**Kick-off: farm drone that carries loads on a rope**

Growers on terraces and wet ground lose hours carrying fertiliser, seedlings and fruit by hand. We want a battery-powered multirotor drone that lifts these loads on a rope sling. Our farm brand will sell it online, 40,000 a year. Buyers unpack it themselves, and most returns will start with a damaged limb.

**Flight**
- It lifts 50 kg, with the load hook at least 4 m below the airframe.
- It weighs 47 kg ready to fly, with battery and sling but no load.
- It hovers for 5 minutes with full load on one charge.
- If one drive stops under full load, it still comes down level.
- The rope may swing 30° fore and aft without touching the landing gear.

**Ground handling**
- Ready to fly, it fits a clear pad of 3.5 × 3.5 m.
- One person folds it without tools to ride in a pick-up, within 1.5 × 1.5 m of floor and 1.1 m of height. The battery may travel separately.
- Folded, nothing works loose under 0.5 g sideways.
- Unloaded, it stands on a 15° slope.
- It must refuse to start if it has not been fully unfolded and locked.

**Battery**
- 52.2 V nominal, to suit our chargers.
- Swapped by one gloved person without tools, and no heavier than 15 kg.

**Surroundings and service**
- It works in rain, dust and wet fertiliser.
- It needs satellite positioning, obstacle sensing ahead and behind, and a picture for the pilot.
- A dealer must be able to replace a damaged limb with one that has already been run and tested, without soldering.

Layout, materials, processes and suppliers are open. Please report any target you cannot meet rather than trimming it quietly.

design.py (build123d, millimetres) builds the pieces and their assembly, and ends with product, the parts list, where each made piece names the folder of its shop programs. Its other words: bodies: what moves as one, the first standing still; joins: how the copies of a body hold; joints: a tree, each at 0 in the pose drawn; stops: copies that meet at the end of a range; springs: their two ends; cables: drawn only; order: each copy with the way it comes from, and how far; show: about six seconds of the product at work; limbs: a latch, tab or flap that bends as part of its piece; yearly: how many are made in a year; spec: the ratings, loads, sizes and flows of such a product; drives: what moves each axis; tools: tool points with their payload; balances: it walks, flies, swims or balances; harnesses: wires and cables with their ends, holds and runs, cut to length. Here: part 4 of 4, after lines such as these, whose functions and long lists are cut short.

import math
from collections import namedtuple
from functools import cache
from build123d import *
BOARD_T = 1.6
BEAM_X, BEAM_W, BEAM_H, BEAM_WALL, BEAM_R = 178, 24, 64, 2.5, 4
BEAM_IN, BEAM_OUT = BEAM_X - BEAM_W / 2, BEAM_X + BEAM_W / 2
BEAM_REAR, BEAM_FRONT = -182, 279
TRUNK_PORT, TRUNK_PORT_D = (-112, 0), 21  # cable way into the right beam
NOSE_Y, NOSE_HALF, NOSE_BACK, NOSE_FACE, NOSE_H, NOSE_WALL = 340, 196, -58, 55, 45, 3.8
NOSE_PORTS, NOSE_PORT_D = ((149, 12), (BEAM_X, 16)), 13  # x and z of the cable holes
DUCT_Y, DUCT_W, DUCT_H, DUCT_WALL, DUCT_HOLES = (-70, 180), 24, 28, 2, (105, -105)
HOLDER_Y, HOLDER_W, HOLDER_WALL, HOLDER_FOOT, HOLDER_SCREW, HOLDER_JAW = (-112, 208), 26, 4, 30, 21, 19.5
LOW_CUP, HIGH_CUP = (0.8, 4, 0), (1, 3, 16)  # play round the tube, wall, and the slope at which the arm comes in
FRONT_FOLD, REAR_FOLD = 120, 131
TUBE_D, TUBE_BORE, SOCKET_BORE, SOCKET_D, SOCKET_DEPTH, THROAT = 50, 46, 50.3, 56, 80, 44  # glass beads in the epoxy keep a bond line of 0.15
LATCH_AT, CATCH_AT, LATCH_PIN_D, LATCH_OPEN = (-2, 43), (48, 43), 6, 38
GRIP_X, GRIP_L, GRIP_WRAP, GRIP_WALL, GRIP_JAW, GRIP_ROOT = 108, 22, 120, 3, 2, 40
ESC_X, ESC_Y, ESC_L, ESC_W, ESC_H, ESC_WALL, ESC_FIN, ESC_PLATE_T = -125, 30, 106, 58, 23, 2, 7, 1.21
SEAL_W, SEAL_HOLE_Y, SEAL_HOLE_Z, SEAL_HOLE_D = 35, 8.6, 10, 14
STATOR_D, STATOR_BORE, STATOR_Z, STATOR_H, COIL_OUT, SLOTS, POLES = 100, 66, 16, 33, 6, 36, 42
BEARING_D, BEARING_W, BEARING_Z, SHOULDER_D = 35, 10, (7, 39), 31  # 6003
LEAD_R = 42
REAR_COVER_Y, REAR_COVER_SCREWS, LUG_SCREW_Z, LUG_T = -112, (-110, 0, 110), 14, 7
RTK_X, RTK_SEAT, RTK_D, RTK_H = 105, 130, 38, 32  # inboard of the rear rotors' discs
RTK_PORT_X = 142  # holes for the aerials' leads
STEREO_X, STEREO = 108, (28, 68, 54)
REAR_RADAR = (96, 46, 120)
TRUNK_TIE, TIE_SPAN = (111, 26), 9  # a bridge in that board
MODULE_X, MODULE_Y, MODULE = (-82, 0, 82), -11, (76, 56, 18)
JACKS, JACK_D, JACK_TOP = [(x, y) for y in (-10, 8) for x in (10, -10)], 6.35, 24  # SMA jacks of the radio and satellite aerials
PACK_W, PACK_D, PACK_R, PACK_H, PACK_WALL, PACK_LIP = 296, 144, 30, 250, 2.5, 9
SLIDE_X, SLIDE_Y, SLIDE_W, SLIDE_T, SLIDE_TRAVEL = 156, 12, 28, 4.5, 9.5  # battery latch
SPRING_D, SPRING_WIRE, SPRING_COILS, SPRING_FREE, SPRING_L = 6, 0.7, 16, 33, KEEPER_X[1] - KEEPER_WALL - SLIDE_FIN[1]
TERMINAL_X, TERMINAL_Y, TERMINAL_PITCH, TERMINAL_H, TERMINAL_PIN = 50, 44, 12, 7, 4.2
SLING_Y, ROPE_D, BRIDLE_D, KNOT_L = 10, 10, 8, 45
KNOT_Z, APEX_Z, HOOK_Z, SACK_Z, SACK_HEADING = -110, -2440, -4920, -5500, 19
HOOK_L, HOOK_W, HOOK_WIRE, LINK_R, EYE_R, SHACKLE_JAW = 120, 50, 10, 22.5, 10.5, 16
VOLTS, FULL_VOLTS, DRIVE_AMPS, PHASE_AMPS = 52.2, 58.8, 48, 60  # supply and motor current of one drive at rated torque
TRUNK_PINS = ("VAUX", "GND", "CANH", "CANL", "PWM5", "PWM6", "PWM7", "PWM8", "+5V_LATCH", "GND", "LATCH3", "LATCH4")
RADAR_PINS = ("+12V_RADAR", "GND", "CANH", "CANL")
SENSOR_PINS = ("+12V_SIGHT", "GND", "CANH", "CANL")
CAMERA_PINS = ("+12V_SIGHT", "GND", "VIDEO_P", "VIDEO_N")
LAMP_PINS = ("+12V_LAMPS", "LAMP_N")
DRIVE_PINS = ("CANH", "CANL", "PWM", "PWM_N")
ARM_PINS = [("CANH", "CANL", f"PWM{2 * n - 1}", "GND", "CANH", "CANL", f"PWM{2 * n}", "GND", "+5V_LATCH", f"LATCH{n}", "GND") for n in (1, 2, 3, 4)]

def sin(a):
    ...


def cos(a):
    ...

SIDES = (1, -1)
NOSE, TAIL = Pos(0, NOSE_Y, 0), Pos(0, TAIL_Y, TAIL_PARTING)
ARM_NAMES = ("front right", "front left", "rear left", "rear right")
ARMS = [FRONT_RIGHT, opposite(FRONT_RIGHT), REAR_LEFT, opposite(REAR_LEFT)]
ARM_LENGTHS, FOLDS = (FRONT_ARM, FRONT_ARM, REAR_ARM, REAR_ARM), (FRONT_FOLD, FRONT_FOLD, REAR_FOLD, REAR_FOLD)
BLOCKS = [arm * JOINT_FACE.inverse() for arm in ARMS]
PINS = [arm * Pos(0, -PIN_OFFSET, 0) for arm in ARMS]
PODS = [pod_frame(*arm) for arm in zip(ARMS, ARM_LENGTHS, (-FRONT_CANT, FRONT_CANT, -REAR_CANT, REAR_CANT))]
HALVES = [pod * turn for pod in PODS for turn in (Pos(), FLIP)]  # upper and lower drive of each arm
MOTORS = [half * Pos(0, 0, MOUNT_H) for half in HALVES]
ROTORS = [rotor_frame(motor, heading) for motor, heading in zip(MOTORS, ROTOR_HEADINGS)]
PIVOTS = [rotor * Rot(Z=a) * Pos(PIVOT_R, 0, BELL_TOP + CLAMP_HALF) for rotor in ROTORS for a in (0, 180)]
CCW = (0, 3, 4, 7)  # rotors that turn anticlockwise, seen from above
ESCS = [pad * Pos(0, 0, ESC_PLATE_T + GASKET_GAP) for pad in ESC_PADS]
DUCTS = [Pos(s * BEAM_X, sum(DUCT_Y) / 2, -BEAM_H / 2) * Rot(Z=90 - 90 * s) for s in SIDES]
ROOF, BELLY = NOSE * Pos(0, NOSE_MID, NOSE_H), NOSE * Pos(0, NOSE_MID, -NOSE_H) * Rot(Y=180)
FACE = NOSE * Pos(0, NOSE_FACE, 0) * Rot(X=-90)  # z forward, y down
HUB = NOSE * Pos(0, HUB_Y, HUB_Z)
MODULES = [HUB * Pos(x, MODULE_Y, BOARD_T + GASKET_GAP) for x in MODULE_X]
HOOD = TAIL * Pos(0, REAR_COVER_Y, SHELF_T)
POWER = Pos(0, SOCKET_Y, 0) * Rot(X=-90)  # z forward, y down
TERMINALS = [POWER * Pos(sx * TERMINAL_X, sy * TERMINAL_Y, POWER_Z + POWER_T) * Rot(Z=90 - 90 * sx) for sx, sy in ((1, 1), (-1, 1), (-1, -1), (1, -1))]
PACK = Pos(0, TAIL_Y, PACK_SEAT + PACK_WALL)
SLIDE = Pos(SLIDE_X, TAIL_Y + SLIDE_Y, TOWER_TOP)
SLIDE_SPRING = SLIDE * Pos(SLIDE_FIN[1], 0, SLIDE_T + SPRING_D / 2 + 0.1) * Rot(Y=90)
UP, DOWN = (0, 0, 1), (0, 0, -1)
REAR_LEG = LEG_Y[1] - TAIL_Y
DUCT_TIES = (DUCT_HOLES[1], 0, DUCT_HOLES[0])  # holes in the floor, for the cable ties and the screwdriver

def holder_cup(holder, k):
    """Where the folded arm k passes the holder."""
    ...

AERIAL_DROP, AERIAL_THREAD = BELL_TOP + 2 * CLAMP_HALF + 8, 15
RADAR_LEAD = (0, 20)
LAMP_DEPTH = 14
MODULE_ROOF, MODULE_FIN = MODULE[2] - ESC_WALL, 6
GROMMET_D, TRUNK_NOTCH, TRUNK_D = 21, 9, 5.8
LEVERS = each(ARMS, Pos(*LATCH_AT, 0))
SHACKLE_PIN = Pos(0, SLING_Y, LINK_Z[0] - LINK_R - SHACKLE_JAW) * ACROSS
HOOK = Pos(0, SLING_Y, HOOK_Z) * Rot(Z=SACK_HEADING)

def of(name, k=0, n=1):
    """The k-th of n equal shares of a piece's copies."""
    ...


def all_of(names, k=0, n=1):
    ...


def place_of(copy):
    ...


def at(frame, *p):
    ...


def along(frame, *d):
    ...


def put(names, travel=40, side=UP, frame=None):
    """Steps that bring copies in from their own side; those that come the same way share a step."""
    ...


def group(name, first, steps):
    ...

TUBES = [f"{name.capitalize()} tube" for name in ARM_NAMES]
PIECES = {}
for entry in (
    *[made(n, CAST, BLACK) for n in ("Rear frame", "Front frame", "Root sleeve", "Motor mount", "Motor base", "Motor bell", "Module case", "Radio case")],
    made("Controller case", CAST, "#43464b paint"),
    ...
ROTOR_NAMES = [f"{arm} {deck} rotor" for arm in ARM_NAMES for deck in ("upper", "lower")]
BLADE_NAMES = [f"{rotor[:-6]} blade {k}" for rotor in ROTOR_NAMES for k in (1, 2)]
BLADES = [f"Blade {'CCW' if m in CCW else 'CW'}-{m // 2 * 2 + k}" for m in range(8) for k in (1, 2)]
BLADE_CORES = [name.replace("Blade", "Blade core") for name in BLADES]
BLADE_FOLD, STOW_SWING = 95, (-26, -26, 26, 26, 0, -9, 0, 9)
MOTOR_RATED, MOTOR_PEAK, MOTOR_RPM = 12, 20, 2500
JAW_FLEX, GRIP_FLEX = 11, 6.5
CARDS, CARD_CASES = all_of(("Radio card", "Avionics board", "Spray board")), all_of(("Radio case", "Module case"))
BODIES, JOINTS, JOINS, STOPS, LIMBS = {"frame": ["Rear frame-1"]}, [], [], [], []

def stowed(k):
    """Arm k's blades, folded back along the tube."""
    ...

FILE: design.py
for k, name in enumerate(ARM_NAMES):
    arm, latch, tube, n = f"{name} arm", f"{name} latch", f"{TUBES[k]}-1", k + 1
    holder = ("Low holder-1", "Low holder-2", "High holder-2", "High holder-1")[k]
    BODIES[arm] = [tube, *all_of(("Root sleeve", "Motor mount", "Tube screw", "Harness bush", "Hinge bush", "Latch sensor", "Sensor nut", "Strike pin", "Casing half", "Casing screw", "Controller plate",
                                  "Controller gasket", "Controller case", "Controller board", "Wire seal", "Light lens", "Thermal pad", "Controller screw", "Motor base", "Stator",
                                  "Bearing outer ring", "Motor screw", "Board screw"), k, 4), *of("Radio aerial")[k:k + 1]]
    BODIES[latch] = all_of(("Latch lever", "Latch grip", "Latch pin", "Latch clip", "Latch eccentric", "Catch bolt", "Catch nut"), k, 4)
    cup, end = holder_cup(place_of(holder), k), -1 if k < 2 else 1
    play, wall, slope = LOW_CUP if k < 2 else HIGH_CUP
    root = cup - Vector(cos(slope), sin(slope)) * ((TUBE_D + wall) / 2 + play)
    low, high = sorted((root.Y, cup.Y + 35 * end))
    LIMBS.append({"name": f"{name} jaw", "of": holder, "box": [[cup.X - 35, low, -HOLDER_W], [cup.X + 35, high, HOLDER_W]],
                  "at": at(place_of(holder), *root), "axis": along(place_of(holder), 0, 0, end), "range": [0, JAW_FLEX]})
    grip, clips, r = f"Latch grip-{n}", [f"{name} grip jaw {i}" for i in (1, 2)], (TUBE_D + GRIP_JAW) / 2
    for s, clip in zip(SIDES, clips):
        low, high = sorted((s * 15, s * 32))
        LIMBS.append({"name": clip, "of": grip, "box": [[-1, -20, low], [GRIP_L + 1, r * cos(GRIP_ROOT), high]],
                      "at": at(place_of(grip), GRIP_L / 2, r * cos(GRIP_ROOT), s * r * sin(GRIP_ROOT)), "axis": along(place_of(grip), -s, 0, 0), "range": [0, GRIP_FLEX]})
    first = {latch: LATCH_OPEN, f"{name} jaw": JAW_FLEX, **stowed(k), **stowed(3 - k)}
    if k < 2:  # the rear arm folds first, with the battery out
        first |= {f"{ARM_NAMES[3 - k]} latch": LATCH_OPEN, f"{ARM_NAMES[3 - k]} fold": REAR_FOLD}
    JOINTS += [{"name": f"{name} fold", "type": "hinge", "on": "frame", "moves": arm, "at": at(PINS[k]), "axis": along(PINS[k], *DOWN), "range": [0, FOLDS[k]], "after": first,
                "holds_by": [f"Latch eccentric-{n}", f"Strike pin-{n}"]},
               {"name": latch, "type": "hinge", "on": "frame", "moves": latch, "at": at(LEVERS[k]), "axis": along(LEVERS[k]), "range": [0, LATCH_OPEN],
                "after": dict.fromkeys(clips, GRIP_FLEX), "holds_by": [grip, tube]}]
    STOPS += [{"joint": f"{name} fold", "at": 0, "between": [f"Root sleeve-{n}", f"Hinge block-{n}"]}, {"joint": f"{name} fold", "at": FOLDS[k], "between": [tube, holder]},
              {"joint": latch, "at": 0, "between": [grip, tube]}, {"joint": latch, "at": LATCH_OPEN, "between": [f"Latch lever-{n}", f"Hinge block-{n}"]}]
    JOINS += [[tube, f"Root sleeve-{n}", "glue"], [tube, f"Motor mount-{n}", "glue"], [grip, f"Latch lever-{n}", "glue"], [f"Strike pin-{n}", f"Root sleeve-{n}", "press"],
              *[[b, f"Root sleeve-{n}", "press"] for b in of("Hinge bush", k, 4)], *[[b, tube, "press"] for b in of("Harness bush", k, 4)]]

for m, name in enumerate(ROTOR_NAMES):
    n, up = m + 1, along(PODS[m // 2])
    BODIES[name] = all_of(("Motor bell", "Magnet ring", "Motor shaft", "Bearing inner ring", "Preload spring", "Shaft shim", "Circlip", "Blade clamp", "Clamp screw", "Blade washer", "Blade bolt", "Blade nut"), m, 8)
    JOINTS.append({"name": name, "type": "hinge", "on": f"{ARM_NAMES[m // 2]} arm", "moves": name, "at": at(MOTORS[m], 0, 0, BEARING_Z[1]), "axis": up})
    for b in (2 * m, 2 * m + 1):
        BODIES[BLADE_NAMES[b]] = [BLADES[b], BLADE_CORES[b]]
        JOINS.append([BLADES[b], BLADE_CORES[b], "overmould"])
        JOINTS.append({"name": BLADE_NAMES[b], "type": "hinge", "on": name, "moves": BLADE_NAMES[b], "at": at(PIVOTS[b]), "axis": up, "range": [-BLADE_FOLD, BLADE_FOLD],
                       "holds_by": [f"Blade washer-{2 * b + 1}", BLADES[b]]})  # the locknut sets the friction; in flight the spin holds the blade out
    JOINS += [[f"Stator-{n}", f"Motor base-{n}", "glue"], [f"Magnet ring-{n}", f"Motor bell-{n}", "glue"], [f"Motor shaft-{n}", f"Motor bell-{n}", "press"],
              *[[b, f"Motor base-{n}", "press"] for b in of("Bearing outer ring", m, 8)],
              *[[f"{piece}-{n}", f"Controller case-{n}", "glue"] for piece in ("Light lens", "Thermal pad", "Wire seal")]]

JOINS += [[pin, "Front frame-1" if place_of(pin).position.Y > 0 else "Rear frame-1", "press"] for pin in of("Frame pin")]
BODIES["battery latch"] = ["Battery latch-1"]
JOINTS.append({"name": "battery latch", "type": "slide", "on": "frame", "moves": "battery latch", "at": at(SLIDE), "axis": [1, 0, 0], "range": [0, SLIDE_TRAVEL]})
STOPS += [{"joint": "battery latch", "at": end, "between": ["Battery latch-1", "Latch keeper-1"]} for end in (0, SLIDE_TRAVEL)]
BODIES |= {"battery": all_of(("Battery case", "Battery lid", "Cell module", "Battery handle", "Handle screw")), "bridle": ["Shackle-1", "Shackle bolt-1", "Shackle nut-1"],
           "load": ["Rope ring-1", "Lifting rope-1", "Snap hook-1", "Strop-1", "Sack-1"]}
SWING = 30
JOINTS += [{"name": "battery", "type": "slide", "on": "frame", "moves": "battery", "at": at(PACK), "axis": list(UP), "range": [0, PACK_H + 70], "comes_out": True, "holds_by": "hand",
            "after": {"battery latch": SLIDE_TRAVEL}},
           {"name": "sling pitch", "type": "hinge", "on": "frame", "moves": "bridle", "at": at(Pos(0, SLING_Y, KNOT_Z)), "axis": [1, 0, 0], "range": [-SWING, SWING], "slack": True, "holds_by": "load"},
           {"name": "sling roll", "type": "hinge", "on": "bridle", "moves": "load", "at": at(SHACKLE_PIN), "axis": [0, 1, 0], "range": [-SWING, SWING], "slack": True, "holds_by": "load"}]
STOPS.append({"joint": "battery", "at": 0, "between": ["Battery case-1", "Rear frame-1"]})
JOINS += [["Battery lid-1", "Battery case-1", "glue"], ["Cell module-1", "Battery case-1", "glue"],  # and screwed as well
          ["Strop-1", "Snap hook-1", "tie"], ["Sack-1", "Strop-1", "rests"],  # the strop chokes the sack, and its eye is clipped into the hook
          ["Lifting rope-1", "Snap hook-1", "tie"], ["Lifting rope-1", "Rope ring-1", "tie"],
          ["Bridle eye-1", "Right beam-1", "tie"], ["Bridle eye-2", "Left beam-1", "tie"],
          *[[c, "Power board-1", "solder"] for c in all_of(("Drive fuse", "Power terminal", "Blade connector"))], *[[c, "Distribution board-1", "solder"] for c in of("Module header")],
          *[[c, card, "solder"] for c, card in zip(of("Module socket"), CARDS)], *[[c, case, "glue"] for c, case in zip(of("Vent membrane"), of("Module case"))],
          ["Socket cover-1", "Battery socket-1", "glue"]]  # a bead of silicone seals the rim, and the gap round the blade connector

ROPES = [{"d": BRIDLE_D, "finish": "#d9d6cc fabric", "through": [["frame", at(Pos(s * BEAM_X, SLING_Y, KNOT_Z - 8)), d], ["bridle", at(Pos(0, SLING_Y, APEX_Z)), d]]}
         for s in SIDES for d in [along(Pos(), -s * BEAM_X, 0, APEX_Z - KNOT_Z)]]

# ---------------------------------------------------------------- order of assembly
OUT, BACK, SIDE = (1, 0, 0), (-1, 0, 0), (0, 1, 0)
ORDER = [{"put": ["Rear frame-1"]}, *put(of("Battery guide")), *put(of("Guide screw")), *put(["Right beam-1"], side=OUT), *put(["Left beam-1"], side=BACK), *put(of("Beam screw", 0, 2)),
         *put(["Front frame-1"], 80, SIDE), *put(of("Beam screw", 1, 2)), *put(of("Hinge block"), side=OUT), *put(of("Hinge screw"), 80),
         *put(of("Frame pin")), *put(of("Corner plate")), *put(of("Corner screw")), *put(of("Landing hoop"), 70, DOWN), *put(of("Leg bolt"), 50), *put(of("Leg nut"))]
ORDER += put(of("Cross bar"), side=SIDE) + put(of("Tee clamp A"), side=SIDE) + put(of("Tee clamp B"), side=(0, -1, 0)) + put(of("Tee bolt")) + put(of("Tee nut"))
ORDER += put(of("Landing skid"), side=DOWN) + put(of("Skid bolt"), 50) + put(of("Skid nut"))
ORDER += [*put(of("Cable duct"), side=DOWN), *put(of("Duct screw")), *put(all_of(("Low holder", "High holder")), side=OUT), *put(of("Holder screw"), 80),
          *put(["Battery socket-1"], 60), *put(of("Socket screw")),
          *group("power board", ["Power board-1"], put(of("Drive fuse")) + put(of("Power terminal")) + put(["Blade connector-1"], side=SIDE)), *put(["@power board"], 60, frame=POWER), *put(of("Power board screw")),
          *put(all_of(("Grommet", "Trunk grommet")), frame=POWER), *put(all_of(("Beam grommet", "Nose grommet")), 10)]
for m, name in enumerate(ROTOR_NAMES):
    n, (low_in, high_in), (low_out, high_out) = m + 1, of("Bearing inner ring", m, 8), of("Bearing outer ring", m, 8)
    washers, clamps, blades = of("Blade washer", m, 8), of("Blade clamp", m, 8), [f"@{b}" for b in BLADE_NAMES[2 * m:2 * m + 2]]
    ORDER += group(f"bell {n}", [f"Motor bell-{n}"], put([f"Motor shaft-{n}"], 80) + put([f"Magnet ring-{n}"], 70, DOWN))  # balanced as one
    ORDER += group(f"motor {n}", [f"Motor base-{n}"], put([low_in, low_out], 40, DOWN, MOTORS[m]) + put([high_in, high_out], frame=MOTORS[m]) + put([f"Stator-{n}"], 50)
                   + put([f"@bell {n}"], 70, frame=MOTORS[m]) + put([f"Preload spring-{n}"], side=DOWN) + put([f"Shaft shim-{n}"], side=DOWN) + put([f"Circlip-{n}"], side=DOWN))
    ORDER += group(f"controller {n}", [f"Controller case-{n}"], put([f"Light lens-{n}"]) + put([f"Thermal pad-{n}"], side=DOWN) + put([f"Controller board-{n}"], side=DOWN)
                   + put(of("Board screw", m, 8)) + put([f"Wire seal-{n}"], side=DOWN))
    for b in (2 * m, 2 * m + 1):
        ORDER += group(BLADE_NAMES[b], [BLADE_CORES[b]], put([BLADES[b]]))  # in the mould
    ORDER += group(f"propeller {n}", clamps[:1], [step for layer in (washers[::2], blades, washers[1::2], clamps[1:], of("Blade bolt", m, 8)) for step in put(layer, 50, frame=ROTORS[m])]
                   + put(of("Blade nut", m, 8)))
for k, name in enumerate(ARM_NAMES):
    n, drives, (root, tip) = k + 1, (2 * k, 2 * k + 1), of("Harness bush", k, 4)
    ORDER += group(f"arm {n}", [f"{TUBES[k]}-1"], [
        *put([f"Root sleeve-{n}"], 100, BACK), *put([f"Motor mount-{n}"], 100, OUT), *put(of("Tube screw", k, 4)), *put(of("Hinge bush", k, 4)), *put([f"Strike pin-{n}"]),
        *put([tip], ARM_LENGTHS[k], DOWN), *put([root], 150, DOWN), *put([f"Latch sensor-{n}"]), *put([f"Sensor nut-{n}"]),
        *[step for m in drives for step in put([f"@motor {m + 1}"], frame=MOTORS[m])], *put(of("Motor screw", k, 4)),
        *[step for m in drives for step in put([f"@propeller {m + 1}"], frame=MOTORS[m])], *put(of("Clamp screw", k, 4)), *put(of("Radio aerial")[k:k + 1], 130),
        *put(of("Controller plate", k, 4)), *put(of("Controller gasket", k, 4)), *[step for m in drives for step in put([f"@controller {m + 1}"], frame=ESCS[m])],
        *put(of("Controller screw", k, 4)), *put(of("Casing half", k, 4), 70, SIDE), *put(of("Casing screw", k, 4), 60)])  # wired and run on the bench
    ORDER += [*put([f"@arm {n}"], 60, OUT, ARMS[k]), *put([f"Hinge pin-{n}"], 95), *put([f"Hinge spring-{n}"], 20), *put([f"Hinge washer-{n}"], 20), *put([f"Hinge nut-{n}"], 20),
              *group(f"latch {n}", [f"Latch lever-{n}"], put([f"Latch grip-{n}"], side=OUT) + put([f"Latch eccentric-{n}"], side=(0, -1, 0)) + put([f"Catch bolt-{n}"], 50) + put([f"Catch nut-{n}"], 20)),
              *put([f"@latch {n}"], 50, SIDE, BLOCKS[k]), *put([f"Latch pin-{n}"], 45), *put([f"Latch clip-{n}"], 10, BACK)]
SENSOR_SCREWS, COVER_BOLTS = of("Sensor screw"), of("Cover screw")
for k, (card, case) in enumerate(zip(CARDS, CARD_CASES)):
    ORDER += group(f"card {k + 1}", [card], put(of("Module socket", k, 3), side=DOWN))
    ORDER += group(f"module {k + 1}", [case], put([f"Vent membrane-{k}"] if k else [], side=DOWN) + put([f"@card {k + 1}"], side=DOWN, frame=HUB) + put(of("Card screw", k, 3)))
ORDER += [*group("distribution board", ["Distribution board-1"], put(of("Module header")) + put(of("Module gasket")) + [step for k in (1, 2, 3) for step in put([f"@module {k}"], frame=HUB)] + put(of("Module screw"))),
          *put(of("Board damper"), 60), *put(["@distribution board"], 70, frame=HUB), *put(of("Damper screw"), 60),
          *put(["Stereo unit-1", "Camera-1"]), *put(["Rear radar-1"], side=DOWN), *put(SENSOR_SCREWS[3:], 14),
          *put(of("Rope guard"), 60, DOWN), *put(of("Rope saddle")), *put(of("Saddle screw")),
          *group("rear cover", ["Rear cover-1"], put(of("Satellite aerial")) + put(of("Aerial nut"), 140)), *put(["@rear cover"], 120, frame=HOOD), *put(of("Hood screw"), 30),
          *group("top cover", ["Top cover-1"], put(["Radar-1"]) + put(SENSOR_SCREWS[:3])), *put(["@top cover"], frame=ROOF), *put(["Bottom cover-1"]),
          *group("front cover", ["Front cover-1"], put(of("Lamp"))), *put(["@front cover"], 130, frame=FACE), *put(COVER_BOLTS, 60),
          *put(["Socket cover-1"], side=DOWN), *put(of("Lid screw")),
          *group("battery lid", ["Battery lid-1"], put(["Battery handle-1"]) + put(of("Handle screw"), 60)),
          *group("battery", ["Battery case-1"], put(["Cell module-1"], 270) + put(["@battery lid"], 60, frame=PACK)), *put(["@battery"], 340, frame=PACK),
          *put(["Battery latch-1"]), *put(["Latch spring-1"], frame=SLIDE), *put(["Latch keeper-1"]), *put(of("Latch screw")),
          {"put": of("Bridle eye"), "in_place": "tied"}, *put(["Shackle-1"], side=SIDE), *put(["Rope ring-1"], side=DOWN), *put(["Shackle bolt-1"], 50), *put(["Shackle nut-1"]),
          *put(["Snap hook-1"], side=SIDE), *put(["Sack-1"], side=SIDE), {"put": ["Lifting rope-1", "Strop-1"], "in_place": "tied"}]
JOINS += [[lamp, "Front cover-1", "glue"] for lamp in of("Lamp")]

# ---------------------------------------------------------------- wiring
CRAFT, COAX_D, DRIVE_CABLE_D = Pos(), 1.8, 3.8
LAID = "Sensor screw-9"  # the body is wired before its covers go on; each arm is wired and tested on the bench, and is changed as a unit


def lead(copy, p, out, **more):
    return {"on": copy, "by": "lead", "at": at(place_of(copy), *p), "out": along(place_of(copy), *out), **more}


def on_board(board, n, **more):
    return {"board": board, "ref": f"J{n}", **more}


def hub(n, **more):
    return on_board("Distribution board-1", n, keyed="by length and label", **more)


def jack(k, **more):
    return {"on": "Radio card-1", "by": "SMA", "at": at(MODULES[0], *JACKS[k], JACK_TOP), "out": list(UP), "exit": [SIDES[k % 2], 0, 0], "keyed": "by length and label", **more}


def over_modules(k, **more):
    """The right-hand aerials' leads are taped to the fins of the spray module."""
    return {"by": "tape", "on": "Module case-2", "at": at(MODULES[2], -24, JACKS[k][1], MODULE[2] + MODULE_FIN + COAX_D / 2), "along": list(OUT), **more}


def bush(copy, **more):
    return {"by": copy, "at": at(place_of(copy)), "along": along(place_of(copy)), **more}


def coax(start, end):
    return {"kind": "coax RG178", "d": COAX_D, "from": start, "to": end}


def cable(pins, d, start, end, amps, area=0.14):
    colours = ("red", "black", "yellow", "green", "orange", "white", "blue", "violet", "brown", "grey", "pink", "white-blue")
    return {"kind": f"{len(pins)}x{area} twisted-pair cable", "d": d, "from": start, "to": end,
            "cores": [[net, str(n), str(n), colour, amps if n < 3 else 0.05] for n, (net, colour) in enumerate(zip(pins, colours), 1)]}


def drive_cable(m, deck):
    """One twisted pair for CAN and one for PWM; the screen is earthed at the plug."""
    first = 4 * (m % 2)
    nets = [a if a == b else f"{a}>{b}" for a, b in zip(ARM_PINS[m // 2][first:], DRIVE_PINS)]
    return {"kind": "4x0.08 screened twisted-pair cable", "d": DRIVE_CABLE_D, "from": "signal", "to": deck,
            "cores": [[net, str(first + n), str(2 + n), colour, 0.05] for n, (net, colour) in enumerate(zip(nets, ("yellow", "green", "white", "blue")), 1)]}


def arm_harness(k):
    n, s, front, terminal, (root, tip) = k + 1, (1, -1, -1, 1)[k], k < 2, TERMINALS[k], of("Harness bush", k, 4)
    ends = {"power": {"on": f"Power terminal-{n}", "by": "ring M4", "mm2": 10, "at": at(terminal, 0, 0, TERMINAL_H), "out": along(terminal, *OUT), "row": along(terminal), "after": LAID,
                      "pins": {str(i + 1): at(terminal, 0, (i - 1.5) * TERMINAL_PITCH, TERMINAL_H) for i in range(4)}},
            "signal": {**(hub(2 + k) if front else on_board("Power board-1", 5 + k)), "fitted_in_place": True, "after": LAID},
            "latch": lead(f"Latch sensor-{n}", (0, 0, 0), DOWN)}
    holds = {"grommet": bush(f"Grommet-{n}", after=LAID), "root": bush(root), "tip": bush(tip)}
    hinge = [at(BLOCKS[k], 22, -62, 0), at(BLOCKS[k], 22, -22, 0), at(ARMS[k], 20, -4, 0), "root"]
    runs = [["power", 76, "grommet"], ["latch", 120, at(ARMS[k], 30, 14, 0), "root"], {"via": ["root", ARM_LENGTHS[k] - 218, "tip"], "cover": "tape"}]
    wires = [[net, f"signal.{pin + 8}", f"latch.{pin}", f"AWG26 silicone {colour}", 0.01] for pin, net, colour in zip((1, 2, 3), ARM_PINS[k][8:], ("brown", "black", "blue"))]
    cables = [coax("radio", "aerial")] * front
    for m, deck in ((2 * k, "upper"), (2 * k + 1, "lower")):
        ends[deck] = on_board(f"Controller board-{m + 1}", 1, out=along(ESCS[m], *OUT))
        runs.append(["tip", 190, at(HALVES[m], -58, 7, -3), at(HALVES[m], -30, 24, -6), at(ESCS[m], ESC_L / 2 + 12, SEAL_HOLE_Y, SEAL_HOLE_Z), deck])
        wires += [[net, f"power.{2 * (m % 2) + pin}", f"{deck}.{pin}", f"AWG8 silicone {colour}", DRIVE_AMPS] for pin, net, colour in ((1, "VBAT", "red"), (2, "GND", "black"))]
        cables.append(drive_cable(m, deck))
    if front:
        ends |= {"radio": jack(k, fitted_in_place=True, after=LAID), "aerial": lead(f"Radio aerial-{n}", (0, 0, -AERIAL_THREAD), DOWN, by="U.FL", exit=along(PODS[k], *SIDE), row=along(PODS[k], *OUT))}
        holds |= {f"tie {i}": {"tie": f"Cable duct-{n}", "at": at(DUCTS[k], -2, s * y, DUCT_WALL + 9 - DUCT_H), "along": list(SIDE), "after": LAID} for i, y in enumerate(DUCT_TIES, 1)}
        port = [at(NOSE, s * NOSE_PORTS[0][0], y, NOSE_PORTS[0][1]) for y in (10, NOSE_BACK - 6)] + [at(CRAFT, s * 160, 135, -14), at(CRAFT, s * 160, 115, -40), "tie 3"]
        if s > 0:
            holds["modules"] = over_modules(k, after=LAID)
            runs.append(["radio", 135, "modules"])
        runs += [{"via": ["grommet", 104, "tie 1", DUCT_TIES[1] - DUCT_TIES[0], "tie 2", DUCT_TIES[2] - DUCT_TIES[1], "tie 3", 345, at(CRAFT, s * 204, 235, -50), *hinge], "cover": "braid"},
                 {"via": ["signal", 355, *port], "cover": "sleeve"},
                 [*(("modules", 364) if s > 0 else ("radio", 335)), at(NOSE, s * 132, -24, 36), *port[1:]], ["tip", 145, at(PODS[k], -50, 4, -15), at(PODS[k], -16, 18, -31), "aerial"]]
    else:
        runs += [["signal", 58, "grommet"], {"via": ["grommet", 375, at(CRAFT, s * 200, -105, 50), at(CRAFT, s * 235, -145, 62), *hinge], "cover": "braid"}]
    return {"name": f"{ARM_NAMES[k].capitalize()} arm", "after": f"Controller gasket-{2 * n}", "ends": ends, "holds": holds, "runs": runs, "wires": wires, "cables": cables}


def phase_harness(m):
    return {"name": f"{ROTOR_NAMES[m][:-6].capitalize()} phases", "after": f"Controller gasket-{m + 1}",
            "ends": {"motor": lead(f"Stator-{m + 1}", (0, LEAD_R, STATOR_Z - COIL_OUT), DOWN, row=along(MOTORS[m], *OUT), pitch=6.5),
                     "drive": on_board(f"Controller board-{m + 1}", 2, out=along(ESCS[m], *OUT))},
            "runs": [["motor", 150, at(HALVES[m], -12, LEAD_R, 20), at(ESCS[m], ESC_L / 2 + 12, -SEAL_HOLE_Y, SEAL_HOLE_Z), "drive"]],
            "wires": [[net, f"motor.{pin}", f"drive.{pin}", f"AWG8 silicone {colour}", PHASE_AMPS] for pin, net, colour in zip((1, 2, 3), "UVW", ("red", "yellow", "blue"))]}


def through_beam(s):
    return [at(CRAFT, s * BEAM_X, -60, 0), *[at(NOSE, s * BEAM_X, NOSE_BACK + y, NOSE_PORTS[1][1]) for y in (-20, 25)]]


def tail_harness(k):
    s, under_shelf = SIDES[k], TAIL * Pos(0, 0, -3)
    way_forward = [at(CRAFT, s * BEAM_X, BEAM_REAR, 12), *through_beam(s), "nose"]
    harness = {"name": f"{('Right', 'Left')[k]} tail", "after": LAID, "ends": {"aerial": lead(f"Satellite aerial-{k + 1}", (0, 0, -10), DOWN), "receiver": jack(2 + k)},
               "holds": {"tail": {"by": "glue", "on": "Rear frame-1", "at": at(under_shelf, s * 170, REAR_COVER_Y, 0), "along": list(OUT)},
                         "nose": {"by": "glue", "on": "Front frame-1", "at": at(NOSE, s * (NOSE_HALF - 6.5), -20, 20), "along": list(SIDE)}},
               "runs": [["aerial", 190, at(TAIL, s * (RTK_X - 15), REAR_COVER_Y, 55), at(TAIL, s * RTK_PORT_X, REAR_COVER_Y, 0), "tail"],
                        ["tail", 715, at(under_shelf, s * 204, REAR_LEG, 0), *way_forward], ["nose", 160 if s > 0 else 115, at(NOSE, s * 165, 4, 30), "modules" if s > 0 else "receiver"]],
               "cables": [coax("aerial", "receiver")]}
    if s > 0:
        harness["holds"]["modules"] = over_modules(2 + k)
        harness["runs"].append(["modules", 135, "receiver"])
    else:
        harness["ends"] |= {"radar": lead("Rear radar-1", (-REAR_RADAR[0] / 2 + 0.5, 0, -14), BACK), "plug": hub(4, fitted_in_place=True)}
        harness["runs"] += [["radar", 130, "tail"], ["nose", 90, "plug"]]
        harness["cables"].append(cable(SENSOR_PINS, 3.4, "plug", "radar", 0.35))
    return harness


def unit_lead(name, end, plug, pins, amps, *via):
    return {"name": name, "after": LAID, "ends": {"unit": end, "plug": hub(plug)}, "runs": [["unit", *via, "plug"]], "cables": [cable(pins, 3.4 if len(pins) > 2 else 2.6, "plug", "unit", amps)]}


HARNESSES = [*map(arm_harness, range(4)), *map(phase_harness, range(8)), *map(tail_harness, range(2)),
             {"name": "Trunk", "after": LAID, "ends": {"tail": on_board("Power board-1", 6), "nose": hub(1, fitted_in_place=True)},
              "holds": {"grommet": bush("Trunk grommet-1"), "tie": {"tie": "Distribution board-1", "at": at(HUB, *TRUNK_TIE, BOARD_T + TRUNK_D / 2 + 1), "along": list(OUT)}},
              "runs": [["tail", 40, "grommet", 570, at(CRAFT, BEAM_IN, *TRUNK_PORT), *through_beam(1), "tie", 31.3, "nose"]], "cables": [cable(TRUNK_PINS, TRUNK_D, "tail", "nose", 0.9)]},
             unit_lead("Radar lead", lead("Radar-1", (*RADAR_LEAD, 0), DOWN), 5, RADAR_PINS, 1, 150, at(NOSE, -25, -30, 48)),
             unit_lead("Stereo lead", lead("Stereo unit-1", (-STEREO[0] / 2, -10, 24), BACK), 6, SENSOR_PINS, 0.25, 60),
             unit_lead("Camera lead", lead("Camera-1", (0, -12, 30), (0, -1, 0)), 7, CAMERA_PINS, 0.25, 50),
             *[unit_lead(f"{side} lamp lead", lead(lamp, (0, 0, -LAMP_DEPTH), DOWN), plug, LAMP_PINS, 0.42, 105) for side, lamp, plug in zip(("Right", "Left"), of("Lamp"), (8, 9))]]


def spin(turns):
    return {name: 360 * turns * (1 if m in CCW else -1) for m, name in enumerate(ROTOR_NAMES)}


product = {
    "name": "Coaxial eight-rotor farm drone with rope sling",
    "yearly": 40000,
    "pieces": PIECES, "bodies": BODIES, "joins": JOINS, "joints": JOINTS, "stops": STOPS, "limbs": LIMBS, "order": ORDER,
    "springs": [{"copy": "Latch spring-1", "from": ["frame", at(SLIDE_SPRING, 0, 0, SPRING_L)], "to": ["battery latch", at(SLIDE_SPRING)]}],
    # VAUX, fused at 2 A: power board, trunk, distribution board. Its five 100 V converters, each fused and limited to 1.5 A, feed radar, cameras and rear radar,
    # lamps, radio (+5V_A) and spray board (+5V_B). The avionics draw on A or B through diodes. The latch sensors have a 100 mA regulator of their own.
    # The avionics command the controllers and read pack and radars over CAN at 500 kbit/s (stubs of 5.5 m each and 27.5 m in all to CiA 301);
    # each controller falls back on its own PWM line. The battery's button and the pilot's radio stop the drives.
    "cables": ROPES,
    "harnesses": HARNESSES,
    "drives": [{"joint": name, "by": [f"Stator-{m + 1}", f"Magnet ring-{m + 1}"], "rated": MOTOR_RATED, "peak": MOTOR_PEAK, "speed": 6 * MOTOR_RPM, "brake": False} for m, name in enumerate(ROTOR_NAMES)],
    "tools": [{"on": "Snap hook-1", "at": at(HOOK, 0, 0, -HOOK_L), "payload_kg": 50}],
    "balances": True,
    "show": [{"move": {**spin(3 * k), "sling pitch": pitch, "sling roll": roll}, "seconds": 1, "steady": True}
             for k, (pitch, roll) in enumerate(((16, 0), (8, -10), (-8, -10), (-16, 0), (-8, 8), (8, 8), (6, 0)), 1)],
    "spec": {"grams": 47000, "volts": VOLTS},
}
